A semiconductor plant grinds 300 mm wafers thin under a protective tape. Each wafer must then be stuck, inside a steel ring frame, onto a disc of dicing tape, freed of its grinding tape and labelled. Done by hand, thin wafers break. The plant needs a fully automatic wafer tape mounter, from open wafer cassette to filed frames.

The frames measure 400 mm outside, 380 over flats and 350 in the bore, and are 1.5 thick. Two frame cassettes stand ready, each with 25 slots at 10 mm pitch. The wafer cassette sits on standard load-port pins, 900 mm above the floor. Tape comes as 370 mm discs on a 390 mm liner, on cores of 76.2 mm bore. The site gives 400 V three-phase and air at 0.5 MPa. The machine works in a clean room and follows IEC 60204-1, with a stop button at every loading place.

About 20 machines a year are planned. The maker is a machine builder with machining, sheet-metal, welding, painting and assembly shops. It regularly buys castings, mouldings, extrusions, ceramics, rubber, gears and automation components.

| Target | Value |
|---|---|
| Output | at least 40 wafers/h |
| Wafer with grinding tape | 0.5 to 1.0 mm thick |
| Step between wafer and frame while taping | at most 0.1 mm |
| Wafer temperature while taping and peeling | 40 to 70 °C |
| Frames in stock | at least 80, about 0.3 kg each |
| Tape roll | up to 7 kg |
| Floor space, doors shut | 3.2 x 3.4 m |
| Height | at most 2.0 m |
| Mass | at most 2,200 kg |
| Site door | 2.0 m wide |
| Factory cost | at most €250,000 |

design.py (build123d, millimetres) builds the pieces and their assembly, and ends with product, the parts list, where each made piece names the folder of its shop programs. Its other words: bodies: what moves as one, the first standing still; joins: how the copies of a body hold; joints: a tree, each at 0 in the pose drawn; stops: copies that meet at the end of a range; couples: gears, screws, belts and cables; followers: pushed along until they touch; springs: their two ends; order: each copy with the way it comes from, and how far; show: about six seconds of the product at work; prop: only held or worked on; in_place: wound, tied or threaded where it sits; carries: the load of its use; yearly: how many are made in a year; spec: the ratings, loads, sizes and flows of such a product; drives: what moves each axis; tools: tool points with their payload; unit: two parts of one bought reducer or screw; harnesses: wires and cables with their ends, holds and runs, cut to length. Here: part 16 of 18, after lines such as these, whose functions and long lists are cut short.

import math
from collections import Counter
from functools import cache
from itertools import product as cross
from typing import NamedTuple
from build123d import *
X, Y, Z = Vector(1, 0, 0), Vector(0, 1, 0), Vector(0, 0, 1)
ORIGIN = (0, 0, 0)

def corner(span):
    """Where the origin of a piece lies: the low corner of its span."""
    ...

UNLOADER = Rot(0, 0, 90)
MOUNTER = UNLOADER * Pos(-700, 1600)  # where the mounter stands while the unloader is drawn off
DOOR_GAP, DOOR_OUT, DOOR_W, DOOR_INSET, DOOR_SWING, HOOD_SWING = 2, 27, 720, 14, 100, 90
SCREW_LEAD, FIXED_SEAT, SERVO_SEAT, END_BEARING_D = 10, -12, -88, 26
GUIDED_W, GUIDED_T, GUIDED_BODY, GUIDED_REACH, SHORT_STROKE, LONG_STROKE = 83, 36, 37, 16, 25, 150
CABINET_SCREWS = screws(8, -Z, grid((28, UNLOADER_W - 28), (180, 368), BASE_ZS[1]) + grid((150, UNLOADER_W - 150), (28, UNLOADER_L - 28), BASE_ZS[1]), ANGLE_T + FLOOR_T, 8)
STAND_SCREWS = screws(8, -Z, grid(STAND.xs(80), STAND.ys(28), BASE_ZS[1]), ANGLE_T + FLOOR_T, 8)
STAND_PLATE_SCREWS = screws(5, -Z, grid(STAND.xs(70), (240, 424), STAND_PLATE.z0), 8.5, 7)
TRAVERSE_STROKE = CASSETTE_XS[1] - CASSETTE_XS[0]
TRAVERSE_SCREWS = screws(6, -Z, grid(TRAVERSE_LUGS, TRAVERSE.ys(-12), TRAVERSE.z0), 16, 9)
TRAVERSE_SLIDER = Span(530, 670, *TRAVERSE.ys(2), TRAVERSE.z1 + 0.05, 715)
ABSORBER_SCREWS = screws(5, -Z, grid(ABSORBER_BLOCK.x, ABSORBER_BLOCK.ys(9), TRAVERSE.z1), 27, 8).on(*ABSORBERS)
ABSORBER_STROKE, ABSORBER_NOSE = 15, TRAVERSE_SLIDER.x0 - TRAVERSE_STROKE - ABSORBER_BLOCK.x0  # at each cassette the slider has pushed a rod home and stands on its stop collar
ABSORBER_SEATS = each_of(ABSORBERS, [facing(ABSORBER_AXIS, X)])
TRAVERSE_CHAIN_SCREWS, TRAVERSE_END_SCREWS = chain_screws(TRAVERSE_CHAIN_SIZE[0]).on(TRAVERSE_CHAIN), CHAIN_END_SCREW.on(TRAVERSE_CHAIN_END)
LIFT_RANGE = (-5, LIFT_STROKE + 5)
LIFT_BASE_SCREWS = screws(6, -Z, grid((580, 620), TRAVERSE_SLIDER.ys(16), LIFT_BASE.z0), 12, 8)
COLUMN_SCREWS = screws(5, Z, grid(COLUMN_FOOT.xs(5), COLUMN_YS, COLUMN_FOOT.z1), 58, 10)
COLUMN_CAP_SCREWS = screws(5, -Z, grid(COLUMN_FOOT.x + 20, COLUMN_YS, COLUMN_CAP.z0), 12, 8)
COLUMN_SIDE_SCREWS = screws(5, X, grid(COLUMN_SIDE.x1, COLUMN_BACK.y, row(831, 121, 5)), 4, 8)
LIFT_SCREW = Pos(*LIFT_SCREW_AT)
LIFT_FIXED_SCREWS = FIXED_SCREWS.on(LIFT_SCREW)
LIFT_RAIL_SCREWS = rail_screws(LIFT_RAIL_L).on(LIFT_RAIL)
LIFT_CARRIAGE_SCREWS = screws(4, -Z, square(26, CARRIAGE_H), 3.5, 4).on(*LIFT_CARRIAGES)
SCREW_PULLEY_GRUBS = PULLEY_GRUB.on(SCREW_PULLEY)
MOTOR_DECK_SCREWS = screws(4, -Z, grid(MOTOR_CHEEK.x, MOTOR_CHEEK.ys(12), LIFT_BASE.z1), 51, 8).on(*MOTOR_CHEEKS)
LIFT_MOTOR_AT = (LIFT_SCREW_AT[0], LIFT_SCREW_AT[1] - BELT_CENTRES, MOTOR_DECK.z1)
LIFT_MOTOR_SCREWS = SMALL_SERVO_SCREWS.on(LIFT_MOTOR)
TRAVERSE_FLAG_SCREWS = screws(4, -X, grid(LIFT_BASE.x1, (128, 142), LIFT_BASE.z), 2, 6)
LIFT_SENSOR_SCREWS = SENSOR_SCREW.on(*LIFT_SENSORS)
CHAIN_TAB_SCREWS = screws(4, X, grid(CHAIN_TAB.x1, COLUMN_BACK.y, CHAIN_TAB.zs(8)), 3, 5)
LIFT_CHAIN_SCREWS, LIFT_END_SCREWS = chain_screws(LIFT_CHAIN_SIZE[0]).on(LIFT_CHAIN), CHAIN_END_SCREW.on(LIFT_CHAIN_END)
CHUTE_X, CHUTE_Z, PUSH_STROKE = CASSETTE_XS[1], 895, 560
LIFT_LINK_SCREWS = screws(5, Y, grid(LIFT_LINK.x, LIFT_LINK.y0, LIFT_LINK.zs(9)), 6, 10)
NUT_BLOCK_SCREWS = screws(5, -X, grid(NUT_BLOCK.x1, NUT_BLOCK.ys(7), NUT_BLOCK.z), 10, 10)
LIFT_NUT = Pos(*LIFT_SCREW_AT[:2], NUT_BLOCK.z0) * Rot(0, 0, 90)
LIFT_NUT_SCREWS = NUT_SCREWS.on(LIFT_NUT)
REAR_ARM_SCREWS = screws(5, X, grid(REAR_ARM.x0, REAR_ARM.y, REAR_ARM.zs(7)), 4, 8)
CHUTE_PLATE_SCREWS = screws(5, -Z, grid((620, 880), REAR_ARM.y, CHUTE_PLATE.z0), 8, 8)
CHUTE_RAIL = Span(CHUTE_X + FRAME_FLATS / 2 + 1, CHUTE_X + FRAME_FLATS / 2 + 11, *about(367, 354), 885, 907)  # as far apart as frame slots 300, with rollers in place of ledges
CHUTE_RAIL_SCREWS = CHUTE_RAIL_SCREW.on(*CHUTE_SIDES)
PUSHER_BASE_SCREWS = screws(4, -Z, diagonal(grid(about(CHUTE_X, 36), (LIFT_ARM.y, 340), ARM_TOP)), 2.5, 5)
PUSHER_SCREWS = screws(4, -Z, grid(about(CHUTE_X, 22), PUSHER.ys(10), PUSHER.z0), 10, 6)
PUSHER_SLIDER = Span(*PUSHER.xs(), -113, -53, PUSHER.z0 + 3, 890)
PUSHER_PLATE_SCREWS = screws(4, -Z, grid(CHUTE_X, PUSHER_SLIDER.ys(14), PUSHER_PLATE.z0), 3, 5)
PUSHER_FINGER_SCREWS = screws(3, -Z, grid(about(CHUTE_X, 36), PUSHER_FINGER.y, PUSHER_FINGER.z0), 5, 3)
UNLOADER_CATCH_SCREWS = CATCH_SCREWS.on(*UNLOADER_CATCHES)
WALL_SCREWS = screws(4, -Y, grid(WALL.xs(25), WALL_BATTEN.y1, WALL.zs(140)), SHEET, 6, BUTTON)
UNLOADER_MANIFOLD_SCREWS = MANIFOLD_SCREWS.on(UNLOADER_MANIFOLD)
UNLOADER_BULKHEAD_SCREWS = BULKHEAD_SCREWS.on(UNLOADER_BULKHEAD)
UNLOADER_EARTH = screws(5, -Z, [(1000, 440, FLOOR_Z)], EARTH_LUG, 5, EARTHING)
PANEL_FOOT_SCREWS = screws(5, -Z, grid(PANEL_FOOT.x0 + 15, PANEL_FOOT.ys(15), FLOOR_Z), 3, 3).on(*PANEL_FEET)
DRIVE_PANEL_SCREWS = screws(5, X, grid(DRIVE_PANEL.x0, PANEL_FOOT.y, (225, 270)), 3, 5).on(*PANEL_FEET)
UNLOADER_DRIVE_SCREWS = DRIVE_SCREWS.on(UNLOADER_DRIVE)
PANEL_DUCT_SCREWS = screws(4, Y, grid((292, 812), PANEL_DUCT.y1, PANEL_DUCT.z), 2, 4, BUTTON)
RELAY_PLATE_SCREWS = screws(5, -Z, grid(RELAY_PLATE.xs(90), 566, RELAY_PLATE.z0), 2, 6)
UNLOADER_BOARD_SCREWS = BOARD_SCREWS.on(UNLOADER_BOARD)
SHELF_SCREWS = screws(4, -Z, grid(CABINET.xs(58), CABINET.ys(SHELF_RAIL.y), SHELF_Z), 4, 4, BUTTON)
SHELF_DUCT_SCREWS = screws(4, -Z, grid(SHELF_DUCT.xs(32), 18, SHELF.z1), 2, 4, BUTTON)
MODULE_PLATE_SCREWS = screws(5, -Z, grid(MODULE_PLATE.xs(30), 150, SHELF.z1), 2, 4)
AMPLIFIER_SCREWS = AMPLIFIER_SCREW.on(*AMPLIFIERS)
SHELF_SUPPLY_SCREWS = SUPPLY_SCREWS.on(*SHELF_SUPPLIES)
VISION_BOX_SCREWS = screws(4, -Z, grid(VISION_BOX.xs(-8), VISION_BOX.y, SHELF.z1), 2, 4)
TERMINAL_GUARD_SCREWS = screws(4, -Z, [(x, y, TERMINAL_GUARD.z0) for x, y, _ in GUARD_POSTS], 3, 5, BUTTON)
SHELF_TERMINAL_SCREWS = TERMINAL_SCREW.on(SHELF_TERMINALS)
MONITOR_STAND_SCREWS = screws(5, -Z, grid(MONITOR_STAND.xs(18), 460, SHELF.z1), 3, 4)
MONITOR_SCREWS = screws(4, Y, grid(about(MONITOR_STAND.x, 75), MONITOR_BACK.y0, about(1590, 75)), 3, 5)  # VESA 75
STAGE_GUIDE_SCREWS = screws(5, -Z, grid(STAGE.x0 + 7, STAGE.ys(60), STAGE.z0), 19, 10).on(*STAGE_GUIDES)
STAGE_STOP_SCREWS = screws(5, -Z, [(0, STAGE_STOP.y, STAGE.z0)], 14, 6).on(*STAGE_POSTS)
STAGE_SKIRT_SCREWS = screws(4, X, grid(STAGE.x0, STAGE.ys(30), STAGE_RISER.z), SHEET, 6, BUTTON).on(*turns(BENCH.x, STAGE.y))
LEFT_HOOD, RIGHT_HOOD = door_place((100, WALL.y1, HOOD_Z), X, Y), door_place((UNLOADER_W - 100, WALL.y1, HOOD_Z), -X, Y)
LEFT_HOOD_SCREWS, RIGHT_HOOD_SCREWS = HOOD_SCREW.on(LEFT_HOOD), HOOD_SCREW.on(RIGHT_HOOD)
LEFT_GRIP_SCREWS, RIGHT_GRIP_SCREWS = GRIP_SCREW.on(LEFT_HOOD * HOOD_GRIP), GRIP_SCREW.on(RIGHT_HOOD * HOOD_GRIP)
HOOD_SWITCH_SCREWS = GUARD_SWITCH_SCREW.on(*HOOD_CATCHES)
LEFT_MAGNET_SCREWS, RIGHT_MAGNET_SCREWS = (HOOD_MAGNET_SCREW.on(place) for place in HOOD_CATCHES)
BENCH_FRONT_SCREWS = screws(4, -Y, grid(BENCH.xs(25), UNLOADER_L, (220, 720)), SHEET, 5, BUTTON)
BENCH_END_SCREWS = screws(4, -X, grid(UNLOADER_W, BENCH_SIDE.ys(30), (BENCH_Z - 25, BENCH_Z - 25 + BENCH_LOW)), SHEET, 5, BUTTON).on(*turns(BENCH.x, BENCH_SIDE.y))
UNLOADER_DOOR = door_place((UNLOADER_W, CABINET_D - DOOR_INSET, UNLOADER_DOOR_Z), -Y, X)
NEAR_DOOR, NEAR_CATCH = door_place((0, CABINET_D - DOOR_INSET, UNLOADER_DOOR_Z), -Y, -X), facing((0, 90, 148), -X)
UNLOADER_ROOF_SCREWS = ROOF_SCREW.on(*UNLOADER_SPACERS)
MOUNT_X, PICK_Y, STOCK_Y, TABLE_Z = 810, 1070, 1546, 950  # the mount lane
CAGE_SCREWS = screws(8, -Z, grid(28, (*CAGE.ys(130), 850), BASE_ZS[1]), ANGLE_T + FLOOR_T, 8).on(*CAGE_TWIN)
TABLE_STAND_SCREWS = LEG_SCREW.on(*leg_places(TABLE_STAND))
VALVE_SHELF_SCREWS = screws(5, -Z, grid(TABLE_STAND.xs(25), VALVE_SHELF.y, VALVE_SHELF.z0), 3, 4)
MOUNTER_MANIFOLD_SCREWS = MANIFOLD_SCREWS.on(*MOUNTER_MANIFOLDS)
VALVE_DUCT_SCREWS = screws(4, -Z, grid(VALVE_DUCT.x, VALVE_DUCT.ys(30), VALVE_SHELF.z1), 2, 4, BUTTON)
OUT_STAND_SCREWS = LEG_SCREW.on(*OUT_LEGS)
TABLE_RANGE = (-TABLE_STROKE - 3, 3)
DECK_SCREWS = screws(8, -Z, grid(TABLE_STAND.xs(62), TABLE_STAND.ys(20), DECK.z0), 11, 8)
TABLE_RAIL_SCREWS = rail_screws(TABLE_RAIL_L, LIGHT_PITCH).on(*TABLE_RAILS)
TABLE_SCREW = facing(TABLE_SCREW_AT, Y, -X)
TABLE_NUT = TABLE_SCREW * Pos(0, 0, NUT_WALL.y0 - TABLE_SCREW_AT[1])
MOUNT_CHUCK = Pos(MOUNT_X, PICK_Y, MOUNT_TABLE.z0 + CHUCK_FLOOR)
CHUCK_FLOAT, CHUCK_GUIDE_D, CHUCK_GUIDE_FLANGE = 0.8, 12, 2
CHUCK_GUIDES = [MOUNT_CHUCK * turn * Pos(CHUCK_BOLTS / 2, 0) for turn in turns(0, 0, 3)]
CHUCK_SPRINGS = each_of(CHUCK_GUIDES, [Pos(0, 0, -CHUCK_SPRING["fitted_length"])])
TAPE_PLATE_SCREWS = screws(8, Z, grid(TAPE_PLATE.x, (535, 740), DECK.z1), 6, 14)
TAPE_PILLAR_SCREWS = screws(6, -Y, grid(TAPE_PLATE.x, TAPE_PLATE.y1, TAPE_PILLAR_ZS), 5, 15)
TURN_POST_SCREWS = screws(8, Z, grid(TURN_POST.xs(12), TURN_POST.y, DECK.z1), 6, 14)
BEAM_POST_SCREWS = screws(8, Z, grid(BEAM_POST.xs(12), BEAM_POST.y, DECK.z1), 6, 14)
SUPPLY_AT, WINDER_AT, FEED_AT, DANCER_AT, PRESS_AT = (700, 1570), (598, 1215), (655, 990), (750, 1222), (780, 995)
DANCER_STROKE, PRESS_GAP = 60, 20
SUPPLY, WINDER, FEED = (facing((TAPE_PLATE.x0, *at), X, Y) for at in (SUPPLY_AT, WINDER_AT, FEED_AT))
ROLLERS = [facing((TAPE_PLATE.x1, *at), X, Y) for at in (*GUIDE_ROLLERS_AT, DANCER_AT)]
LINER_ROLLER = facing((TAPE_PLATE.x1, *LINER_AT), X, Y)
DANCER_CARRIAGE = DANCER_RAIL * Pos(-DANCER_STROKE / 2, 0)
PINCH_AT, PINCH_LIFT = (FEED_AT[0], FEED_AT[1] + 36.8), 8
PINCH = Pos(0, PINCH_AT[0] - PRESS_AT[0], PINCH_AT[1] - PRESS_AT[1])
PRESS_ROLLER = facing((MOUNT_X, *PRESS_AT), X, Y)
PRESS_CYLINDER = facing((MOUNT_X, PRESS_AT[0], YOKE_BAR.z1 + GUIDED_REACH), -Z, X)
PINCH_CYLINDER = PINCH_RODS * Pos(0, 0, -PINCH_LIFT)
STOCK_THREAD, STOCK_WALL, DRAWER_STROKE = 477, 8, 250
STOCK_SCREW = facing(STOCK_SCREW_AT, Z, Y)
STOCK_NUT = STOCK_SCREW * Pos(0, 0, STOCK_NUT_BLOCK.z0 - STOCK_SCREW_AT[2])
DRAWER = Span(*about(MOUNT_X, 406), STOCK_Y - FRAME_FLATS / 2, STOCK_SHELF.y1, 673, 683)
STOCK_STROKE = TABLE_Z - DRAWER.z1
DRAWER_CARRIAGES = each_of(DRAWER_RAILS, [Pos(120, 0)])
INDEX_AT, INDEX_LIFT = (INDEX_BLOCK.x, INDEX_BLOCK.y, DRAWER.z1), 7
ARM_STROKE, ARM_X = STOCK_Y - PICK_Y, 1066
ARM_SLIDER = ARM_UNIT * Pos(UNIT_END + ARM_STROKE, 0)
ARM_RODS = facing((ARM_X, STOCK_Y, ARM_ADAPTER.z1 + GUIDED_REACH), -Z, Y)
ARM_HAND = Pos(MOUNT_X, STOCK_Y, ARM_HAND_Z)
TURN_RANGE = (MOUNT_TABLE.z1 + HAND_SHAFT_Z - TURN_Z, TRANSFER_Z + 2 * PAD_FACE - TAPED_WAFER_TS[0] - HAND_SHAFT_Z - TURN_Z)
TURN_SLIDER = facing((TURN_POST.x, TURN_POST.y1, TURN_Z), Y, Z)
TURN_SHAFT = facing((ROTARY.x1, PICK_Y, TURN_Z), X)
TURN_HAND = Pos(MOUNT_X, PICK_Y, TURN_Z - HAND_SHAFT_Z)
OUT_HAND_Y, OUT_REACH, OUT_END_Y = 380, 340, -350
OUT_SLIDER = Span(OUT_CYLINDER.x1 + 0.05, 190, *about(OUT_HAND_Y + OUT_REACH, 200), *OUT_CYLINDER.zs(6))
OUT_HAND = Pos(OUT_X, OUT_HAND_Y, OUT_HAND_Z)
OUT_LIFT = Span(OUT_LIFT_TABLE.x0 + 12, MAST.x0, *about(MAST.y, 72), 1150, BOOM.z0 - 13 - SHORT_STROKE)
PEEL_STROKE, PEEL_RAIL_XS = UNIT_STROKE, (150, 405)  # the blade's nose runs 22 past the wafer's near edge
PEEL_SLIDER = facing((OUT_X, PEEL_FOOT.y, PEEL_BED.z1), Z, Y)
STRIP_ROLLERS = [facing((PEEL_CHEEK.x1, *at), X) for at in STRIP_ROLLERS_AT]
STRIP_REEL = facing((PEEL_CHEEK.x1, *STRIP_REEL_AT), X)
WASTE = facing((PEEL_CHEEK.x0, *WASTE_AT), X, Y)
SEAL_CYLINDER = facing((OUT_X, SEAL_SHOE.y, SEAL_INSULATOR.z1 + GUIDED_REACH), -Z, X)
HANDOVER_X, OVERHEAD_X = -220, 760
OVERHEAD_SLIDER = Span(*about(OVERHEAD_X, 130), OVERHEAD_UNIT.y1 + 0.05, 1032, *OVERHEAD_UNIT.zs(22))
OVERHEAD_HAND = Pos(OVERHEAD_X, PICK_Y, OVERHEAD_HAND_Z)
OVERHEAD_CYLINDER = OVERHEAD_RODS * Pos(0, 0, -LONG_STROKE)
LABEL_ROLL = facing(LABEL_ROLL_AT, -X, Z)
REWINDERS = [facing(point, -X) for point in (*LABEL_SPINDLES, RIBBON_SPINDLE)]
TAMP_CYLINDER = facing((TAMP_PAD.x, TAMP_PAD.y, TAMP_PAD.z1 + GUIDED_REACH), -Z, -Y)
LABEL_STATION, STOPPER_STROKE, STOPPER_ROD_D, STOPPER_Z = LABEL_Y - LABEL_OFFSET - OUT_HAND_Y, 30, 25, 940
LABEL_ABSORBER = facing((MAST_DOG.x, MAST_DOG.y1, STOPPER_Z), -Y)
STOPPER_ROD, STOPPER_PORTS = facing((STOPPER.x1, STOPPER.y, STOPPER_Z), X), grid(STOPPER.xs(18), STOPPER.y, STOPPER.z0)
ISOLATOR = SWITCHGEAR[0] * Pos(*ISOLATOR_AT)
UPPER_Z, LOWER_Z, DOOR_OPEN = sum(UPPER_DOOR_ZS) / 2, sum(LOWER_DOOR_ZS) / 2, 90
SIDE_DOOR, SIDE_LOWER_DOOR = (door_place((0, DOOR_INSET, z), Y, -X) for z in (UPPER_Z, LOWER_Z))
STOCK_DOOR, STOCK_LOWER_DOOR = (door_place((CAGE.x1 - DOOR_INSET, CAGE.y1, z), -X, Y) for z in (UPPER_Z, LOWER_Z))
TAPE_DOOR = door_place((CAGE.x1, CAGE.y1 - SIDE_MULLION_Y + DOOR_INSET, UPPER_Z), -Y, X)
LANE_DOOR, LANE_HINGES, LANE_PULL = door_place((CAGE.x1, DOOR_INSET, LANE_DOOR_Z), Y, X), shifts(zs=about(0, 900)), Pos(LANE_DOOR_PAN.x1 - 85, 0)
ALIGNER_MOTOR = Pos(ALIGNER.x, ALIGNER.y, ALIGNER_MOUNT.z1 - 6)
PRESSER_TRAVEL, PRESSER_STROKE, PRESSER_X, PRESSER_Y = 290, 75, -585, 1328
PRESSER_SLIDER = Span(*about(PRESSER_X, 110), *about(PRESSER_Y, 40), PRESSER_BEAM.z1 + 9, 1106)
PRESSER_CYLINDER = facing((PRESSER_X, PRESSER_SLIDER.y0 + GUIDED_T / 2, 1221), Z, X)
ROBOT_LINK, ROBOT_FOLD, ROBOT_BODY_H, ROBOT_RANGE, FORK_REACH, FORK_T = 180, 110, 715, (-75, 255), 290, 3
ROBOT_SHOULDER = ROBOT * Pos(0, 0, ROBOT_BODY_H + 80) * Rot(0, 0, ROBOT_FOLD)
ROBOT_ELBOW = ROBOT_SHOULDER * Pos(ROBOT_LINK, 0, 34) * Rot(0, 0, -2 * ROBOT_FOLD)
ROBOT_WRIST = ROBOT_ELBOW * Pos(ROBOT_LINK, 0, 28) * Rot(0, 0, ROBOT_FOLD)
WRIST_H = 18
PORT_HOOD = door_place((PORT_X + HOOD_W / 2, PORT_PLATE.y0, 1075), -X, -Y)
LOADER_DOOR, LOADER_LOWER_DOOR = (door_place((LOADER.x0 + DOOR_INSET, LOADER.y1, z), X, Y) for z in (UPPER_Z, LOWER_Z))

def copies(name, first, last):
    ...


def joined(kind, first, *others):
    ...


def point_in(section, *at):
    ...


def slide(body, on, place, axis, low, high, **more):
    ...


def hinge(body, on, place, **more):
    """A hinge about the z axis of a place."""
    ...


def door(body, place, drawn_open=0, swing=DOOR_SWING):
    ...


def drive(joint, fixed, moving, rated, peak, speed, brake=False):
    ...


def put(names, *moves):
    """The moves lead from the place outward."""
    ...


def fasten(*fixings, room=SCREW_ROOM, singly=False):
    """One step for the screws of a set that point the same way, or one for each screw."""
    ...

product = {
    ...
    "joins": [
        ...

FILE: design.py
        *joined("weld", "Cage side sill-3", *copies("Roof rail", 1, 2), *copies("Printer rail", 1, 2)),
        *joined("weld", "Cage side sill-4", *copies("Roof rail", 1, 2), *copies("Printer rail", 1, 2)),
        *joined("weld", "Roof rail-1", "Overhead beam-1"),
        *joined("weld", "Control cover-1", *copies("Control cover cap", 1, 2)),
        *joined("weld", "Hinge eye-7", "Upper door-1"),
        *joined("weld", "Hinge eye-8", "Upper door-1"),
        *joined("weld", "Hinge eye-9", "Lower door-1"),
        *joined("weld", "Hinge eye-10", "Lower door-1"),
        *joined("weld", "Hinge eye-11", "Tape door-1"),
        *joined("weld", "Hinge eye-12", "Tape door-1"),
        *joined("weld", "Door key-1", "Tape door-1"),
        *joined("weld", "Lane door-1", *copies("Hinge eye", 23, 24)),
        *joined("weld", "Cable hood-1", "Side panel-1"),
        *joined("weld", "Hinge eye-13", "Upper door-2"),
        *joined("weld", "Hinge eye-14", "Upper door-2"),
        *joined("weld", "Door key-2", "Upper door-2"),
        *joined("weld", "Hinge eye-15", "Lower door-2"),
        *joined("weld", "Hinge eye-16", "Lower door-2"),
        *joined("weld", "Loader base side-1", *copies("Mounter bearer", 8, 12), *copies("Foot pad", 11, 12), "Loader floor-1"),
        *joined("weld", "Loader base side-2", *copies("Mounter bearer", 8, 12), *copies("Foot pad", 13, 14), "Loader floor-1"),
        *joined("weld", "Mounter bearer-8", "Loader floor-1"),
        *joined("weld", "Mounter bearer-9", "Loader floor-1"),
        *joined("weld", "Mounter bearer-10", "Loader floor-1"),
        *joined("weld", "Mounter bearer-11", "Loader floor-1"),
        *joined("weld", "Mounter bearer-12", "Loader floor-1"),
        *joined("weld", "Loader floor-1", "Robot bed-1", *copies("Aligner stand leg", 1, 8), *copies("Corner post", 8, 11), *copies("Loader sill", 1, 2), *copies("Loader sill", 5, 6)),
        *joined("weld", "Lamp chamber base-1", *copies("Aligner stand leg", 5, 8)),
        *joined("weld", "Aligner stand leg-1", "Aligner stand cross rail-1", *copies("Aligner stand cross rail", 3, 4), "Aligner deck-1"),
        *joined("weld", "Aligner stand leg-2", "Aligner stand cross rail-2", *copies("Aligner stand cross rail", 3, 4), "Aligner deck-1"),
        *joined("weld", "Aligner stand leg-3", "Aligner stand cross rail-1", *copies("Aligner stand cross rail", 5, 6), "Aligner deck-1"),
        *joined("weld", "Aligner stand leg-4", "Aligner stand cross rail-2", *copies("Aligner stand cross rail", 5, 6), "Aligner deck-1"),
        *joined("weld", "Aligner stand cross rail-1", "Aligner deck-1"),
        *joined("weld", "Aligner stand cross rail-2", "Aligner deck-1"),
        *joined("weld", "Aligner stand cross rail-3", "Aligner deck-1"),
        *joined("weld", "Aligner stand cross rail-4", "Lamp shelf-1"),
        *joined("weld", "Aligner stand cross rail-5", "Aligner deck-1"),
        *joined("weld", "Aligner stand cross rail-6", "Lamp shelf-1"),
        *joined("weld", "Corner post-8", "Loader sill-1", "Loader sill-6", "Loader sill-3", "Loader sill-8"),
        *joined("weld", "Corner post-9", "Loader sill-1", "Loader sill-5", "Loader sill-3", "Loader sill-7"),
        *joined("weld", "Corner post-10", "Loader sill-2", "Loader sill-5", "Loader sill-4", "Loader sill-7"),
        *joined("weld", "Corner post-11", "Loader sill-2", "Loader sill-6", "Loader sill-4", "Loader sill-8", *copies("Hinge leaf", 13, 16)),
        *joined("weld", "Loader sill-2", "Mullion-3"),
        *joined("weld", "Mullion-3", "Loader sill-4"),
        *joined("weld", "Loader sill-7", "Roof rail-4"),
        *joined("weld", "Loader sill-8", "Roof rail-4"),
        *joined("weld", "Aligner cover-1", *copies("Aligner cover end", 1, 2)),
        *joined("weld", "Lamp chamber hood-1", "Lamp chamber front-1"),
        *joined("weld", "Hood hinge leaf-5", "Port plate-1"),
        *joined("weld", "Hood hinge leaf-6", "Port plate-1"),
        *joined("weld", "Hinge eye-17", "Hood stile-3"),
        *joined("weld", "Hinge eye-18", "Hood stile-3"),
        *joined("weld", "Hinge eye-19", "Upper door-3"),
        *joined("weld", "Hinge eye-20", "Upper door-3"),
        *joined("weld", "Hinge eye-21", "Lower door-3"),
        *joined("weld", "Hinge eye-22", "Lower door-3"),
        *joined("press", "End bearing inner-1", "Ball screw-1"),
        *joined("press", "End bearing outer-1", "Column cap-1"),
        *joined("clamp", "Motor pulley-1", "Lift motor shaft-1"),
        *joined("glue", "Hood top-1", "Hood front-1"),
        *joined("glue", "Hood top-2", "Hood front-2"),
        *joined("snap", "Door pull-1", "Unloader door-1"),
        *joined("snap", "Door pull-2", "Unloader door-1"),
        *joined("snap", "Door pull-11", "Unloader door-2"),
        *joined("snap", "Door pull-12", "Unloader door-2"),
        *joined("clamp", "Coupling-1", "Ball screw-2", "Servo shaft-1"),
        *joined("press", "End bearing inner-2", "Ball screw-2"),
        *joined("press", "End bearing outer-2", "Screw post-1"),
        *joined("press", "Frame pin-1", "Mount table-1"),
        *joined("press", "Frame pin-2", "Mount table-1"),
        *joined("press", "Label edge-1", "Label plate-1"),
        *[[f"Pad lip-{k}", f"Wafer pad-{k}", "press"] for k in (1, 2, 3)],
        *joined("glue", "Chuck disc-1", "Chuck body-1"),
        *joined("press", "Roller bearing outer-1", "Guide roller-1"),
        *joined("press", "Roller bearing outer-2", "Guide roller-1"),
        *joined("press", "Roller bearing outer-3", "Guide roller-2"),
        *joined("press", "Roller bearing outer-4", "Guide roller-2"),
        *joined("press", "Roller bearing outer-5", "Guide roller-3"),
        *joined("press", "Roller bearing outer-6", "Guide roller-3"),
        *joined("press", "Roller bearing outer-7", "Guide roller-4"),
        *joined("press", "Roller bearing outer-8", "Guide roller-4"),
        *joined("press", "Roller bearing outer-9", "Guide roller-5"),
        *joined("press", "Roller bearing outer-10", "Guide roller-5"),
        *joined("press", "Roller bearing outer-11", "Guide roller-6"),
        *joined("press", "Roller bearing outer-12", "Guide roller-6"),
        *joined("glue", "Press roller sleeve-1", "Press roller core-1"),
        *joined("press", "Roller bearing inner-13", "Press roller core-1"),
        *joined("press", "Roller bearing inner-14", "Press roller core-1"),
        *joined("press", "Roller bearing outer-13", "Yoke cheek-1"),
        *joined("press", "Roller bearing outer-14", "Yoke cheek-2"),
        *joined("press", "Press roller core-2", *copies("Roller bearing inner", 16, 17)),
        *joined("press", "Roller bearing outer-16", "Yoke cheek-3"),
        *joined("press", "Roller bearing outer-17", "Yoke cheek-4"),
        *[[f"Core chuck-{k}", "Reel spindle-1", "clamp"] for k in (1, 2)],
        *[[f"Shaft collar-{k}", "Arm shaft-1", "clamp"] for k in (1, 2)],
        *[[f"Label collar-{k}", f"Label guide pin-{pin}", "press"] for k, pin in enumerate((1, 5, 2, 2), 1)],
        *[[f"Roller bearing outer-{k}", "Liner roller-1", "press"] for k in (18, 19)],
        *joined("press", "Spindle bearing outer-1", "Spindle housing-1"),
        *joined("press", "Spindle bearing outer-2", "Spindle housing-1"),
        *joined("press", "Spindle bearing inner-1", "Reel spindle-1"),
        *joined("press", "Spindle bearing inner-2", "Reel spindle-1"),
        *joined("press", "Spindle bearing outer-3", "Spindle housing-2"),
        *joined("press", "Spindle bearing outer-4", "Spindle housing-2"),
        *joined("press", "Spindle bearing inner-3", "Reel spindle-2"),
        *joined("press", "Spindle bearing inner-4", "Reel spindle-2"),
        *joined("press", "Spindle bearing outer-5", "Spindle housing-3"),
        *joined("press", "Spindle bearing outer-6", "Spindle housing-3"),
        *joined("press", "Spindle bearing inner-5", "Reel spindle-3"),
        *joined("press", "Spindle bearing inner-6", "Reel spindle-3"),
        *joined("glue", "Feed roller sleeve-1", "Reel spindle-3"),
        *joined("press", "Roller bearing inner-15", "Reel spindle-3"),
        *joined("press", "Roller bearing outer-15", "Tape cheek-1"),
        *joined("press", "End bearing outer-3", "Stock cap-1"),
        *joined("press", "End bearing inner-3", "Stock screw-1"),
        *joined("clamp", "Coupling-2", "Stock screw-1", "Servo shaft-2"),
        *joined("rests", "Ring frame-1", "Drawer plate-1"),
        *joined("clamp", "Rotary hub-1", "Turnover shaft-1"),
        *joined("glue", "Chuck disc-2", "Chuck body-2"),
        *joined("press", "Spindle bearing outer-7", "Spindle housing-4"),
        *joined("press", "Spindle bearing outer-8", "Spindle housing-4"),
        *joined("press", "Spindle bearing inner-7", "Waste spool-1"),
        *joined("press", "Spindle bearing inner-8", "Waste spool-1"),
        *joined("snap", "Door pull-3", "Upper door-1"),
        *joined("glue", "Door pane-1", "Upper door-1"),
        *joined("snap", "Door pull-4", "Lower door-1"),
        *joined("snap", "Door pull-5", "Tape door-1"),
        *joined("snap", "Door pull-10", "Lane door-1"),
        *joined("glue", "Cable seal-1", "Control cover-1"),
        *joined("glue", "Door pane-2", "Tape door-1"),
        *joined("snap", "Door pull-6", "Upper door-2"),
        *joined("glue", "Door pane-3", "Upper door-2"),
        *joined("snap", "Door pull-7", "Lower door-2"),
        *joined("rests", "Wafer-1", "Wafer fork-1"),
        *joined("glue", "Fork cover-1", "Wafer fork-1"),
        *joined("snap", "Loader bulkhead-1", *copies("Signal socket", 1, 2)),
        *joined("weld", "Port plate-1", *copies("Side guard rail", 2, 3)),
        *joined("weld", "Mullion-4", "Loader sill-6", "Loader sill-8"),
        *joined("glue", "Hood top-3", "Port hood-1"),
        *joined("snap", "Door pull-8", "Upper door-3"),
        *joined("glue", "Door pane-4", "Upper door-3"),
        *joined("snap", "Door pull-9", "Lower door-3"),
    ],
    "joints": [
        slide("chute column", "frame", UNLOADER * corner(TRAVERSE_SLIDER), X, -TRAVERSE_STROKE, 0),
        slide("near absorber rod", "frame", UNLOADER * ABSORBER_SEATS[0], X, -ABSORBER_STROKE, 0),
        slide("far absorber rod", "frame", UNLOADER * ABSORBER_SEATS[1], -X, 0, ABSORBER_STROKE),
        slide("chute", "chute column", UNLOADER * LIFT_NUT, Z, *LIFT_RANGE),
        hinge("chute screw", "chute column", UNLOADER * LIFT_SCREW),
        hinge("chute motor", "chute column", UNLOADER * Pos(*LIFT_MOTOR_AT)),
        slide("pusher", "chute", UNLOADER * corner(PUSHER_SLIDER), Y, 0, PUSH_STROKE),
        slide("mount table", "frame", MOUNTER * TABLE_NUT, Y, *TABLE_RANGE),
        hinge("table screw", "frame", MOUNTER * TABLE_SCREW),
        slide("mount chuck", "mount table", MOUNTER * MOUNT_CHUCK, -Z, 0, CHUCK_FLOAT),
        slide("press yoke", "frame", MOUNTER * PRESS_CYLINDER, -Z, 0, SHORT_STROKE),
        hinge("press roller", "press yoke", MOUNTER * PRESS_ROLLER),
        slide("pinch yoke", "frame", MOUNTER * PINCH_CYLINDER, Z, 0, PINCH_LIFT),
        hinge("pinch roller", "pinch yoke", MOUNTER * PINCH * PRESS_ROLLER),
        *[hinge(body, "frame", MOUNTER * place) for body, place in zip(("first guide", "second guide", "third guide", "front guide", "loop guide"), ROLLERS)],
        hinge("liner guide", "frame", MOUNTER * LINER_ROLLER),
        slide("dancer", "frame", MOUNTER * DANCER_CARRIAGE, Z, 0, DANCER_STROKE, holds_by="load"),
        hinge("dancer roller", "dancer", MOUNTER * ROLLERS[-1]),
        hinge("supply spindle", "frame", MOUNTER * SUPPLY),
        hinge("winder spindle", "frame", MOUNTER * WINDER),
        hinge("feed roller", "frame", MOUNTER * FEED),
        slide("stock lift", "frame", MOUNTER * STOCK_NUT, Z, 0, STOCK_STROKE),
        hinge("stock screw", "frame", MOUNTER * STOCK_SCREW),
        slide("stock drawer", "stock lift", MOUNTER * DRAWER_CARRIAGES[0], Y, 0, DRAWER_STROKE, after={"index pin": INDEX_LIFT}, holds_by=["Index knob-1", "Index block-1"]),
        slide("index pin", "stock drawer", MOUNTER * Pos(*INDEX_AT), Z, 0, INDEX_LIFT),
        slide("frame arm", "frame", MOUNTER * ARM_SLIDER, Y, -ARM_STROKE, 0, after={"turnover lift": TURN_RANGE[1]}),
        slide("frame hand", "frame arm", MOUNTER * ARM_RODS, -Z, 0, SHORT_STROKE),
        slide("turnover lift", "frame", MOUNTER * TURN_SLIDER, Z, *TURN_RANGE),
        hinge("turnover hand", "turnover lift", MOUNTER * TURN_SHAFT, range=[0, 180], after={"overhead hand": LONG_STROKE, "turnover lift": TURN_RANGE[1]}),
        slide("overhead carriage", "frame", MOUNTER * corner(OVERHEAD_SLIDER), X, HANDOVER_X - OVERHEAD_X, MOUNT_X - OVERHEAD_X, after={"overhead hand": LONG_STROKE}),
        slide("overhead hand", "overhead carriage", MOUNTER * OVERHEAD_CYLINDER, Z, 0, LONG_STROKE),
        hinge("overhead swivel", "overhead hand", MOUNTER * OVERHEAD_HAND, range=[0, 90], after={"overhead hand": LONG_STROKE}),
        slide("peel head", "frame", MOUNTER * PEEL_SLIDER, Y, -PEEL_STROKE, 0),
        slide("seal shoe", "peel head", MOUNTER * SEAL_CYLINDER, -Z, 0, SHORT_STROKE),
        hinge("waste spool", "peel head", MOUNTER * WASTE),
        hinge("strip reel", "peel head", MOUNTER * STRIP_REEL, holds_by=["Chuck spring-4", "Strip reel-1"]),
        *[hinge(body, "peel head", MOUNTER * place) for body, place in zip(("lead roller", "return roller"), STRIP_ROLLERS)],
        slide("outfeed arm", "frame", MOUNTER * corner(OUT_SLIDER), Y, OUT_END_Y - OUT_HAND_Y, PICK_Y - OUT_HAND_Y),
        slide("outfeed hand", "outfeed arm", MOUNTER * Pos(OUT_LIFT.x, OUT_LIFT.y, OUT_LIFT.z1), -Z, 0, SHORT_STROKE),
        slide("label absorber rod", "outfeed arm", MOUNTER * LABEL_ABSORBER, Y, 0, ABSORBER_STROKE, holds_by="load"),
        slide("label stop", "frame", MOUNTER * STOPPER_ROD, X, 0, STOPPER_STROKE),
        slide("label pad", "frame", MOUNTER * TAMP_CYLINDER, -Z, 0, SHORT_STROKE),
        *[hinge(body, "frame", MOUNTER * place) for body, place in zip(("ribbon winder", "label winder", "ribbon supply"), REWINDERS)],
        hinge("label drum", "frame", MOUNTER * LABEL_ROLL),
        hinge("aligner chuck", "frame", MOUNTER * ALIGNER_MOTOR),
        slide("presser slide", "frame", MOUNTER * corner(PRESSER_SLIDER), X, -PRESSER_TRAVEL, 0),
        slide("presser", "presser slide", MOUNTER * PRESSER_CYLINDER, -Z, 0, PRESSER_STROKE),
        slide("robot column", "frame", MOUNTER * ROBOT_SHOULDER, Z, *ROBOT_RANGE),
        # The robot's own ranges; its program keeps fork and wafer off the walls.
        hinge("robot upper arm", "robot column", MOUNTER * ROBOT_SHOULDER, range=[-170, 170]),
        hinge("robot forearm", "robot upper arm", MOUNTER * ROBOT_ELBOW, range=[-20, 200]),
        hinge("robot wrist", "robot forearm", MOUNTER * ROBOT_WRIST, range=[-170, 170]),
        door("left hood", UNLOADER * LEFT_HOOD, swing=HOOD_SWING),
        door("right hood", UNLOADER * RIGHT_HOOD, swing=HOOD_SWING),
        door("unloader door", UNLOADER * UNLOADER_DOOR),
        door("near door", UNLOADER * NEAR_DOOR, DOOR_SWING),
        door("side door", MOUNTER * SIDE_DOOR),
        door("side lower door", MOUNTER * SIDE_LOWER_DOOR),
        door("tape door", MOUNTER * TAPE_DOOR, DOOR_OPEN, swing=97),  # the control cover stops it before its hinges do
        door("lane door", MOUNTER * LANE_DOOR, DOOR_SWING),
        hinge("isolator", "frame", MOUNTER * ISOLATOR, range=[0, 90], holds_by=["Switchgear-1", "Isolator handle-1"]),
        door("stock door", MOUNTER * STOCK_DOOR, DOOR_OPEN),
        door("stock lower door", MOUNTER * STOCK_LOWER_DOOR, DOOR_OPEN),
        door("loader door", MOUNTER * LOADER_DOOR, DOOR_OPEN),
        door("loader lower door", MOUNTER * LOADER_LOWER_DOOR, DOOR_OPEN),
        door("port hood", MOUNTER * PORT_HOOD, swing=HOOD_SWING),
    ],
    "stops": [
        *[{"joint": "chute column", "at": at, "between": ["Traverse slider-1", f"Shock absorber-{k}"]} for k, at in enumerate((-TRAVERSE_STROKE, 0), 1)],
        {"joint": "chute", "at": LIFT_RANGE[0], "between": ["Lift link-1", "Stop buffer-1"]},
        {"joint": "chute", "at": LIFT_RANGE[1], "between": ["Chute plate-1", "Stop buffer-2"]},
        *[{"joint": "mount table", "at": at, "between": ["Nut wall-1", f"Stop buffer-{k}"]} for k, at in enumerate(TABLE_RANGE, 3)],
        {"joint": "mount chuck", "at": 0, "between": ["Chuck guide-1", "Mount table-1"]},
        {"joint": "mount chuck", "at": CHUCK_FLOAT, "between": ["Chuck insulator-1", "Mount table-1"]},
        *[{"joint": "stock lift", "at": at, "between": [f"Short carriage-{k}", f"Stop buffer-{k}"]} for k, at in enumerate((0, STOCK_STROKE), 5)],
        {"joint": "stock drawer", "at": 0, "between": ["Rail carriage-4", "Stop buffer-8"]},
        {"joint": "stock drawer", "at": DRAWER_STROKE, "between": ["Rail carriage-4", "Stop buffer-7"]},
        *[{"joint": "dancer", "at": at, "between": ["Dancer block-1", "Tape plate-1"]} for at in (0, DANCER_STROKE)],
    ],

    "springs": [
        {"copy": f"Chuck spring-{k}", "from": ["mount table", point_in(MOUNTER * foot, ORIGIN)], "to": ["mount chuck", point_in(MOUNTER * head, ORIGIN)]}
        for k, (foot, head) in enumerate(zip(CHUCK_SPRINGS, CHUCK_GUIDES), 1)
    ],
    "followers": [{"joint": f"{side} absorber rod", "between": [f"Absorber rod-{k}", "Traverse slider-1"], "toward": 1} for k, side in enumerate(("near", "far"), 1)],
    "couples": [
        {"follows": "chute screw", "drive": "chute", "ratio": -360 / SCREW_LEAD, "between": ["Ball screw-1", "Ball nut-1"], "unit": True},
        {"follows": "chute motor", "drive": "chute screw", "between": ["Motor pulley-1", "Screw pulley-1"], "belt": "Lift belt-1"},
        {"follows": "table screw", "drive": "mount table", "ratio": -360 / SCREW_LEAD, "between": ["Ball screw-2", "Ball nut-2"], "unit": True},
        {"follows": "stock screw", "drive": "stock lift", "ratio": -360 / SCREW_LEAD, "between": ["Stock screw-1", "Ball nut-3"], "unit": True},
        {"follows": "pinch roller", "drive": "feed roller", "between": ["Press roller core-2", "Feed roller sleeve-1"], "friction": True},
    ],
    # Cylinders are rated at 0.5 MPa and peak at 0.6; ball screws at 90 % of the servo's rated and peak torque.
    "drives": [
        drive("chute column", "Traverse cylinder-1", "Traverse slider-1", 600, 720, 400),
        drive("chute", "Lift motor-1", "Lift motor shaft-1", 180, 540, 300, brake=True),
        drive("pusher", "Pusher cylinder-1", "Pusher slider-1", 85, 100, 500),
        drive("mount table", "Table servo-1", "Servo shaft-1", 360, 1080, 500),
        drive("press yoke", "Short cylinder-1", "Short cylinder rods-1", 115, 140, 100),
        drive("pinch yoke", "Short cylinder-4", "Short cylinder rods-4", 115, 140, 100),
        drive("supply spindle", "Gear motor-1", "Gear motor shaft-1", 2, 2.3, 520),
        drive("winder spindle", "Torque motor-1", "Gear motor shaft-2", 0.8, 2.3, 400),  # it pulls the liner with 10 N at any speed: 0.4 N m on the core, 0.8 on a full roll
        drive("feed roller", "Gear motor-2", "Gear motor shaft-3", 2, 2.3, 520),
        drive("stock lift", "Stock servo-1", "Servo shaft-2", 700, 2100, 250, brake=True),
        drive("frame arm", "Arm unit-1", "Unit slider-1", 180, 540, 500),
        drive("frame hand", "Short cylinder rods-5", "Arm cylinder-1", 150, 180, 100),
        drive("turnover lift", "Turnover unit-1", "Unit slider-2", 180, 540, 300, brake=True),
        drive("turnover hand", "Rotary actuator-1", "Rotary hub-1", 5, 6, 180),
        drive("overhead carriage", "Overhead unit-1", "Overhead slider-1", 180, 540, 800),
        drive("overhead hand", "Long cylinder-1", "Long cylinder rods-1", 115, 140, 300, brake=True),  # an end lock holds it at the top only
        drive("overhead swivel", "Swivel unit-1", "Swivel table-1", 0.9, 1.1, 90),
        drive("peel head", "Arm unit-2", "Unit slider-3", 180, 540, 500),
        drive("seal shoe", "Short cylinder-2", "Short cylinder rods-2", 115, 140, 100),
        drive("waste spool", "Torque motor-2", "Gear motor shaft-4", 0.8, 2.3, 400),  # it pulls the strip with 20 N, and the head sets the speed
        drive("outfeed arm", "Outfeed cylinder-1", "Outfeed slider-1", 600, 720, 700),
        drive("outfeed hand", "Lift slide-1", "Lift slide table-1", 310, 375, 100),
        drive("label stop", "Stopper cylinder-1", "Stopper rod-1", 380, 460, 100),
        drive("label pad", "Short cylinder-3", "Short cylinder rods-3", 115, 140, 100),
        drive("ribbon winder", "Label printer-1", "Rewind shaft-1", 0.05, 0.08, 480),
        drive("label winder", "Label printer-1", "Rewind shaft-2", 0.1, 0.15, 480),
        drive("aligner chuck", "Aligner motor-1", "Aligner motor shaft-1", 0.3, 0.4, 360),
        drive("presser slide", "Presser slide-1", "Presser slider-1", 95, 115, 300),
        drive("presser", "Presser cylinder-1", "Presser rods-1", 150, 180, 100, brake=True),
        drive("robot column", "Robot body-1", "Robot column-1", 250, 600, 300, brake=True),
        drive("robot upper arm", "Robot column-1", "Robot upper arm-1", 12, 30, 240),
        drive("robot forearm", "Robot upper arm-1", "Robot forearm-1", 6, 15, 360),
        drive("robot wrist", "Robot forearm-1", "Robot wrist-1", 2, 5, 360),
    ],
    "tools": [
        {"on": "Chute rail-1", "at": point_in(UNLOADER, CHUTE_X, CHUTE_RAIL.y, CHUTE_Z), "payload_kg": 0.5},
        {"on": "Chuck disc-1", "at": point_in(MOUNTER, MOUNT_X, PICK_Y, TABLE_Z), "payload_kg": 0.5},
        {"on": "Drawer plate-1", "at": point_in(MOUNTER, MOUNT_X, STOCK_Y, DRAWER.z1), "payload_kg": 30},  # 100 frames
        {"on": "Hand spine-1", "at": point_in(MOUNTER * ARM_HAND, ORIGIN), "payload_kg": 0.3},
        {"on": "Hand spine-2", "at": point_in(MOUNTER * TURN_HAND, ORIGIN), "payload_kg": 0.5},
        {"on": "Hand spine-3", "at": point_in(MOUNTER * OUT_HAND, ORIGIN), "payload_kg": 0.5},
        {"on": "Hand spine-4", "at": point_in(MOUNTER * OVERHEAD_HAND, ORIGIN), "payload_kg": 0.5},
        {"on": "Reel spindle-1", "at": point_in(MOUNTER, MOUNT_X, *SUPPLY_AT), "payload_kg": 8},
        {"on": "Wafer fork-1", "at": point_in(MOUNTER * ROBOT_WRIST, FORK_REACH, 0, WRIST_H + FORK_T), "payload_kg": 0.15},
    ],
    "carries": [{"on": [stage], "newtons": 100} for stage in ("Cassette stage-1", "Cassette stage-2", "Port stage-1")],
    # Supplies: 400 V by the site cable to the transformer box; 200 V three-phase, 20 A from there to the switchgear; 24 V, 4 A from each of the
    # four power supplies; air at 0.5 MPa through the air service unit; vacuum from the ejector bank. Drives, motors, heaters, robot and lamp lie behind
    # the contactor, which the five stop buttons, the door switches, door magnets and the hoods' guard switches drop through the safety relay.
    # The trunks to the unloader and the wafer loader lie unplugged in the mounter's base, as they do for shipping.
    # Branches of 1.5 mm2 are protected at 10 A, of 0.75 mm2 at 6 A, and each motor, heater and 24 V line by a fuse of 4 A at most.
    "order": [
        {"group": "unloader base", "steps": [
            put(copies("Unloader base side", 1, 2)),
            put(copies("Unloader base end", 1, 2), 80 * Z),
            put(copies("Unloader base end", 3, 4), 80 * Z),
            put(copies("Foot pad", 1, 4), -80 * Z),
            put(copies("Levelling foot", 1, 4), -80 * Z),
        ]},
        put(["@unloader base"]),
        put(["Unloader floor-1"], 20 * Z),
        {"group": "unloader cage", "steps": [
            put(copies("Corner post", 1, 4)),
            put(["Cabinet sill-1", "Cabinet sill-3"], -70 * Z),
            put(["Cabinet sill-2"], 20 * Z),
            put(copies("Shelf rail", 1, 2), 410 * Z),
            put(copies("Cabinet head rail", 1, 2), 70 * Z),
            put(copies("Cabinet side rail", 1, 2), 70 * Z),
            put(["Cabinet side rail-3"], -80 * Y),
            put(["Cabinet side rail-4"], 80 * Y),
            put(copies("Rail tab", 1, 2), -80 * Y),
            put(["Post shoe-1"], -70 * Z),
            put(["Post shoe-2"], 70 * Y),
            put(["Post shoe-3"], -70 * Z),
            put(["Post shoe-4"], 70 * Y),
            put(copies("Catch tab", 1, 2), 30 * Y),
            put(["Bench leg-1"], 30 * Y),
            put(["Bench leg-2"], -20 * Y),
            put(["Bench rail-1", "Bench rail-3"], -480 * X),
            put(["Bench rail-2"], 60 * Z),
            put(copies("Bench side rail", 1, 2), -70 * Y),
            put(copies("Bench side rail", 3, 4), 70 * Y),
            put(["Bench top-1"], 960 * Z),
            put(copies("Stage riser", 1, 4), 960 * Z),
            put(copies("Post block", 1, 4), 960 * Z),
            put(copies("Wall batten", 1, 2), -480 * X),
            put([*copies("Hinge leaf", 1, 2), *copies("Hinge eye", 5, 6)], 20 * Y),
            put([*copies("Hinge leaf", 19, 20), *copies("Hinge eye", 25, 26)], -20 * Y),
        ]},
        put(["@unloader cage"], 20 * Z),
        *fasten(CABINET_SCREWS, room=60, singly=True),
        {"group": "traverse stand", "steps": [
            put(copies("Stand leg", 1, 4)),
            put(copies("Stand long rail", 1, 2), 70 * Z),
            put(copies("Stand long rail", 3, 4), -70 * Z),
            put(["Stand short rail-1", "Stand short rail-3"], 70 * Z),
            put(["Stand short rail-2"], -80 * Y),
            put(["Stand short rail-4"], 70 * Y),
            put(copies("Stand pad", 1, 2), 20 * Z),
        ]},
        put(["@traverse stand"], 40 * X, 1650 * Z),
        *fasten(STAND_SCREWS, room=60),
        put(["Stand plate-1"], 20 * Z),
        *fasten(STAND_PLATE_SCREWS),
        put(["Traverse cylinder-1", "Traverse slider-1"], -620 * Y),
        *fasten(TRAVERSE_SCREWS),
        {"group": "near absorber", "steps": [put(["Absorber block-1"]), put(["Shock absorber-1", "Absorber rod-1"], 100 * Y)]},
        put(["@near absorber"], -120 * Y),
        {"group": "far absorber", "steps": [put(["Absorber block-2"]), put(["Shock absorber-2", "Absorber rod-2"], -100 * Y)]},
        put(["@far absorber"], 70 * Z),
        *fasten(ABSORBER_SCREWS),
        put(["Traverse chain-1"], 20 * Z, -700 * Y),
        put(["Wide chain end-1"], 70 * Y),
        *fasten(TRAVERSE_CHAIN_SCREWS, room=40),
        {"group": "lift column", "steps": [
            put(["Column foot-1"]),
            put(["Fixed support-1", "Fixed support rings-1"], 40 * Z),
            *fasten(LIFT_FIXED_SCREWS),
            {"group": "lift screw", "steps": [
                put(["Ball screw-1", "Ball nut-1"]),
                put(["Nut block-1"], 590 * Z),
                *fasten(LIFT_NUT_SCREWS),
            ]},
            put(["@lift screw"], 80 * Z),
            put(["Screw lock nut-1"], -60 * Z),
            put(["Screw pulley-1"], -50 * Z),
            *fasten(SCREW_PULLEY_GRUBS),
            put(["Column front-1"], 620 * Z),
            put(["Column back-1"], 110 * Z),
            put(["Column side-1"], -40 * Y),
            *fasten(COLUMN_SIDE_SCREWS),
            put(["Lift base-1"], -20 * Z),
            *fasten(COLUMN_SCREWS),
            {"group": "column cap", "steps": [
                put(["Column cap-1"]),
                put(["End bearing outer-1", "End bearing inner-1"], 40 * Z),
            ]},
            put(["@column cap"], 40 * Z),
            *fasten(COLUMN_CAP_SCREWS),
            put(["Lift rail-1"], 170 * X),
            *fasten(LIFT_RAIL_SCREWS),
            put(copies("Rail carriage", 1, 2), 590 * Z),
            put(copies("Lift sensor", 1, 3), 170 * X),
            *fasten(LIFT_SENSOR_SCREWS),
            {"group": "lift arm", "steps": [
                put(["Lift link-1"]),
                put(["Rear arm-1"], 20 * Y),
                *fasten(REAR_ARM_SCREWS),
            ]},
            put(["@lift arm"], 30 * Y),
            *fasten(NUT_BLOCK_SCREWS),
            put(["Lift arm-1"], 10 * Y, 130 * X),
            *fasten(LIFT_CARRIAGE_SCREWS, LIFT_LINK_SCREWS),
            put(["Motor cheek-1"], -30 * Y),
            put(["Motor cheek-2"], 130 * X),
            {"group": "lift motor", "steps": [
                put(["Motor deck-1"]),
                put(["Lift motor-1", "Lift motor shaft-1"], 50 * Z),
                *fasten(LIFT_MOTOR_SCREWS),
                put(["Motor pulley-1"], -40 * Z),
            ]},
            put(["@lift motor"], 130 * X),
            *fasten(MOTOR_DECK_SCREWS),
            {"put": ["Lift belt-1"], "in_place": "wound"},  # endless: it is laid over both pulleys and tensioned in the slots of the motor deck
            put(["Traverse flag-1"], 20 * Y),
            *fasten(TRAVERSE_FLAG_SCREWS),
            put(["Chain tab-1"], -30 * Y),
            *fasten(CHAIN_TAB_SCREWS),
            put(["Lift chain-1"], -70 * X),
            put(["Chain end-1"], 70 * Z),
            *fasten(LIFT_CHAIN_SCREWS, LIFT_END_SCREWS),
            put(copies("Stop buffer", 1, 2), 30 * Y),
        ]},
        put(["@lift column"], 1060 * Z),
        *fasten(LIFT_BASE_SCREWS, TRAVERSE_END_SCREWS),
        put(["Chute plate-1"], 40 * Z, 10 * Y, 530 * Z),
        *fasten(CHUTE_PLATE_SCREWS),
        put(copies("Chute post", 1, 2), 560 * Z),
        put(copies("Chute rail", 1, 2), 430 * X),
        *fasten(CHUTE_RAIL_SCREWS),
        put(copies("Chute roller", 1, 6), -40 * Y, 50 * Z),
        put(copies("Chute roller", 7, 9), -40 * Y, 370 * X),
        put(copies("Chute roller", 10, 18), 40 * Y, 370 * X),
        put(["Pusher base-1"], 330 * X),
        *fasten(PUSHER_BASE_SCREWS),
        put(["Pusher cylinder-1", "Pusher slider-1"], 690 * X),
        *fasten(PUSHER_SCREWS, room=50),
        put(["Pusher plate-1"], 180 * X),
        *fasten(PUSHER_PLATE_SCREWS),
        put(["Pusher finger-1"], -560 * X),
        *fasten(PUSHER_FINGER_SCREWS),
        put(["Valve manifold-1"], 100 * Z, 230 * X),
        *fasten(UNLOADER_MANIFOLD_SCREWS, room=40),
        {"group": "unloader bulkhead", "steps": [
            put(["Bulkhead plate-1"]),
            put(copies("Bulkhead union", 1, 5), 60 * X),
            put(copies("Bulkhead socket", 1, 3), 60 * X),
        ]},
        put(["@unloader bulkhead"], 40 * X, 230 * Y),
        *fasten(UNLOADER_BULKHEAD_SCREWS, UNLOADER_EARTH, room=60),
        {"group": "drive panel", "steps": [
            put(["Drive panel-1"]),
            put(["Panel foot-1"], -30 * Y),
            put(["Panel foot-2"], 20 * Y),
            *fasten(DRIVE_PANEL_SCREWS),
            put(["Servo drive-1"], -60 * X),
            *fasten(UNLOADER_DRIVE_SCREWS),
            put(["Panel duct-1"], 30 * X),
            *fasten(PANEL_DUCT_SCREWS),
        ]},
        put(["@drive panel"], -1000 * Y),
        *fasten(PANEL_FOOT_SCREWS, room=60),
        {"group": "relay plate", "steps": [
            put(["Relay plate-1"]),
            put(["Interface board-1"], -30 * X),
            *fasten(UNLOADER_BOARD_SCREWS),
        ]},
        put(["@relay plate"], -40 * X, -40 * Z, -430 * X),
        *fasten(RELAY_PLATE_SCREWS),
        put(["Shelf-1"], 570 * X),
        *fasten(SHELF_SCREWS),
        {"group": "monitor", "steps": [
            put(["Monitor stand-1"]),
            put(["Monitor-1"], -30 * X),
            *fasten(MONITOR_SCREWS),
        ]},
        put(["@monitor"], -140 * X),
        *fasten(MONITOR_STAND_SCREWS),
        put(["Vision controller-1"], -360 * X),
        *fasten(VISION_BOX_SCREWS),
        {"group": "module plate", "steps": [
            put(["Module plate-1"]),
            put(copies("Camera amplifier", 1, 2), 80 * X),
            put(copies("Power supply", 1, 2), 80 * X),
            *fasten(AMPLIFIER_SCREWS, SHELF_SUPPLY_SCREWS),
        ]},
        put(["@module plate"], 360 * Z),
        *fasten(MODULE_PLATE_SCREWS),
        put(["Terminal row-1"], 130 * X),
        *fasten(SHELF_TERMINAL_SCREWS),
        put(["Guard post-1"], 40 * Z, 50 * X),
        put(["Guard post-3"], 300 * Z),
        put(["Guard post-2"], 40 * Z, 50 * X),
        put(["Terminal guard-1"], 220 * X),
        *fasten(TERMINAL_GUARD_SCREWS),
        put(["Shelf duct-1"], 80 * X),
        *fasten(SHELF_DUCT_SCREWS, room=100),
        {"group": "left stage", "steps": [put(["Cassette stage-1"]), put(["Proximity sensor-5"], -50 * Z)]},
        {"group": "right stage", "steps": [put(["Cassette stage-2"]), put(["Proximity sensor-6"], -50 * Z)]},
        put(["@left stage"], 80 * Z, -450 * X),
        put(["@right stage"], 80 * Z, -450 * X),
        put(copies("Stage guide", 1, 4), 900 * Z),
        put(copies("Stage stop", 1, 2), 900 * Z),
        *fasten(STAGE_STOP_SCREWS),
        *fasten(STAGE_GUIDE_SCREWS),
        put(["Stage skirt-1"], -450 * X),
        *fasten(STAGE_SKIRT_SCREWS),
        {"group": "cassette wall", "steps": [
            put(["Cassette wall-1"]),
            put(copies("Catch tab", 3, 6), 40 * X),
            put([*copies("Hood hinge leaf", 1, 4), *copies("Hinge eye", 1, 4)], -30 * X),
            put(["Hood stile-1"], -60 * X),
            put(["Hood stile-2"], -60 * X),
            put(copies("Proximity sensor", 1, 4), 60 * X),
            put(["Stop button-1"], -70 * X),
            put(["Stop button nut-1"], 60 * X),
            put(copies("Guard switch", 1, 2), -60 * X),
            *fasten(HOOD_SWITCH_SCREWS),
        ]},
        put(["@cassette wall"], -500 * X),
        *fasten(WALL_SCREWS),
        {"group": "left hood", "steps": [
            put(["Hood front-1"]),
            put(["Hood top-1"], 20 * Z),
            put(["Hood magnet-1"], 20 * Z),
            put(["Bow handle-1"], -30 * X),
            *fasten(LEFT_GRIP_SCREWS, LEFT_MAGNET_SCREWS),
        ]},
        put(["@left hood"], -440 * X),
        *fasten(LEFT_HOOD_SCREWS),
        {"group": "right hood", "steps": [
            put(["Hood front-2"]),
            put(["Hood top-2"], 20 * Z),
            put(["Hood magnet-2"], 20 * Z),
            put(["Bow handle-2"], -20 * X),
            *fasten(RIGHT_GRIP_SCREWS, RIGHT_MAGNET_SCREWS),
        ]},
        put(["@right hood"], -500 * X),
        *fasten(RIGHT_HOOD_SCREWS),
        put(["Door magnet-9"], -45 * Y),
        put(copies("Door catch", 1, 2), 30 * Y),
        *fasten(UNLOADER_CATCH_SCREWS),
        put(["Bench front-1"], -30 * X),
        put(["Bench end-1"], 60 * Y),
        put(["Bench end-2"], -20 * Y, -500 * X),
        *fasten(BENCH_FRONT_SCREWS, BENCH_END_SCREWS),
        put(["Unloader door-1"], 60 * Y),
        put(copies("Door pull", 1, 2), 40 * Y),
        put(copies("Roof spacer", 1, 4), 20 * Z),
        put(["Unloader roof-1"], 70 * Z),
        *fasten(UNLOADER_ROOF_SCREWS),
        {"group": "mounter base", "steps": [
            put(copies("Mounter base side", 1, 2)),
            put(copies("Mounter bearer", 1, 7), 80 * Z),
            put(copies("Post block", 5, 6), 30 * X),
            put(copies("Foot pad", 5, 10), -80 * Z),
            put(copies("Levelling foot", 5, 10), -80 * Z),
        ]},
        put(["@mounter base"], 20 * Z),
        put(["Mounter floor-1"], 20 * Z),
        {"group": "mounter cage", "steps": [
            put(["Notched post-1"]),
            put(copies("Corner post", 5, 7), 20 * Z),
            put(["Cage end sill-1"], 70 * X),
            put(["Cage end sill-2"], -70 * X),
            put(copies("Cage side sill", 1, 2), -70 * Z),
            put([*copies("Mullion", 1, 2), "Notched mullion-1"], 20 * Z),
            put(copies("Cage end sill", 3, 4), 70 * Z),
            put(copies("Cage side sill", 3, 4), 70 * Z),
            put(["Guard rail-1"], 100 * X, 780 * Y),
            put(copies("Roof rail", 1, 2), -100 * Z, 1170 * Y),
            put(copies("Printer rail", 1, 2), -100 * Z, 1170 * Y),
            put(["Roof rail-3"], 50 * Z),
            put(["Panel rail-1"], 30 * Y),
            put(["Overhead beam-1"], -100 * Z, -980 * Y),
            put([*copies("Hinge leaf", 3, 4), *copies("Hinge eye", 7, 8)], -20 * Y),
            put([*copies("Hinge leaf", 5, 6), *copies("Hinge eye", 9, 10)], -20 * Y),
            put([*copies("Hinge leaf", 7, 8), *copies("Hinge eye", 11, 12)], 30 * Y),
            put([*copies("Hinge leaf", 9, 10), *copies("Hinge eye", 13, 14)], -20 * X),
            put([*copies("Hinge leaf", 11, 12), *copies("Hinge eye", 15, 16)], -30 * X),
            put([*copies("Hinge leaf", 17, 18), *copies("Hinge eye", 23, 24)], 30 * Y),
        ]},
        put(["@mounter cage"], 20 * Z),
        *fasten(CAGE_SCREWS, room=60),
        {"group": "table stand", "steps": [
            put(copies("Table stand leg", 1, 4)),
            put(copies("Leg shoe", 1, 4), -20 * Z),
            put(copies("Table stand cross rail", 1, 2), 70 * Z),
            put(["Table stand side rail-1", "Table stand side rail-3"], 70 * Z),
            put(["Table stand side rail-2"], -80 * Y),
            put(["Table stand side rail-4"], 80 * Y),
        ]},
        put(["@table stand"], 100 * Z, -1530 * X),
        *fasten(TABLE_STAND_SCREWS, room=60),
        {"group": "valve shelf", "steps": [
            put(["Valve shelf-1"]),
            put(copies("Valve manifold", 2, 3), 20 * Z),
            put(["Valve duct-1"], 110 * Z),
            *fasten(MOUNTER_MANIFOLD_SCREWS, VALVE_DUCT_SCREWS),
        ]},
        put(["@valve shelf"], 40 * Z, 520 * Y),
        *fasten(VALVE_SHELF_SCREWS, room=100),
        {"group": "outfeed stand", "steps": [
            put(copies("Outfeed stand leg", 1, 4)),
            put(copies("Leg shoe", 5, 8), -20 * Z),
            put(["Table stand cross rail-3"], 70 * Z),
            put(["Outfeed stand side rail-1"], 70 * Z),
            put(["Outfeed stand side rail-2"], 20 * X),
            put(["Cabinet side rail-5"], 80 * X),
            put(["Stand short rail-5"], -30 * X),
        ]},
        put(["@outfeed stand"], 100 * Z, -20 * Y, 1630 * X),
        *fasten(OUT_STAND_SCREWS, room=60),
        {"group": "mount deck", "steps": [
            put(["Deck-1"]),
            put(copies("Side guard post", 1, 2), 20 * Z),
            put(["Tape pillar-1"], 20 * Z),
            put(["Tape plate-1"], 20 * Z, -120 * Y),
            *fasten(TAPE_PILLAR_SCREWS),
            put(copies("Photo sensor", 1, 2), 40 * Y),
            put(["Turnover post-1"], 20 * Z),
            put(["Beam post-1"], 20 * Z),
            put(copies("Collar post", 1, 2), 40 * Z),
            *fasten(TAPE_PLATE_SCREWS, TURN_POST_SCREWS, BEAM_POST_SCREWS),
        ]},
        put(["@mount deck"], 250 * X, 660 * Y),
        *fasten(DECK_SCREWS),
        put(copies("Table rail", 1, 2), 850 * X),
        *fasten(TABLE_RAIL_SCREWS),
        put(copies("Short carriage", 1, 4), -350 * X),
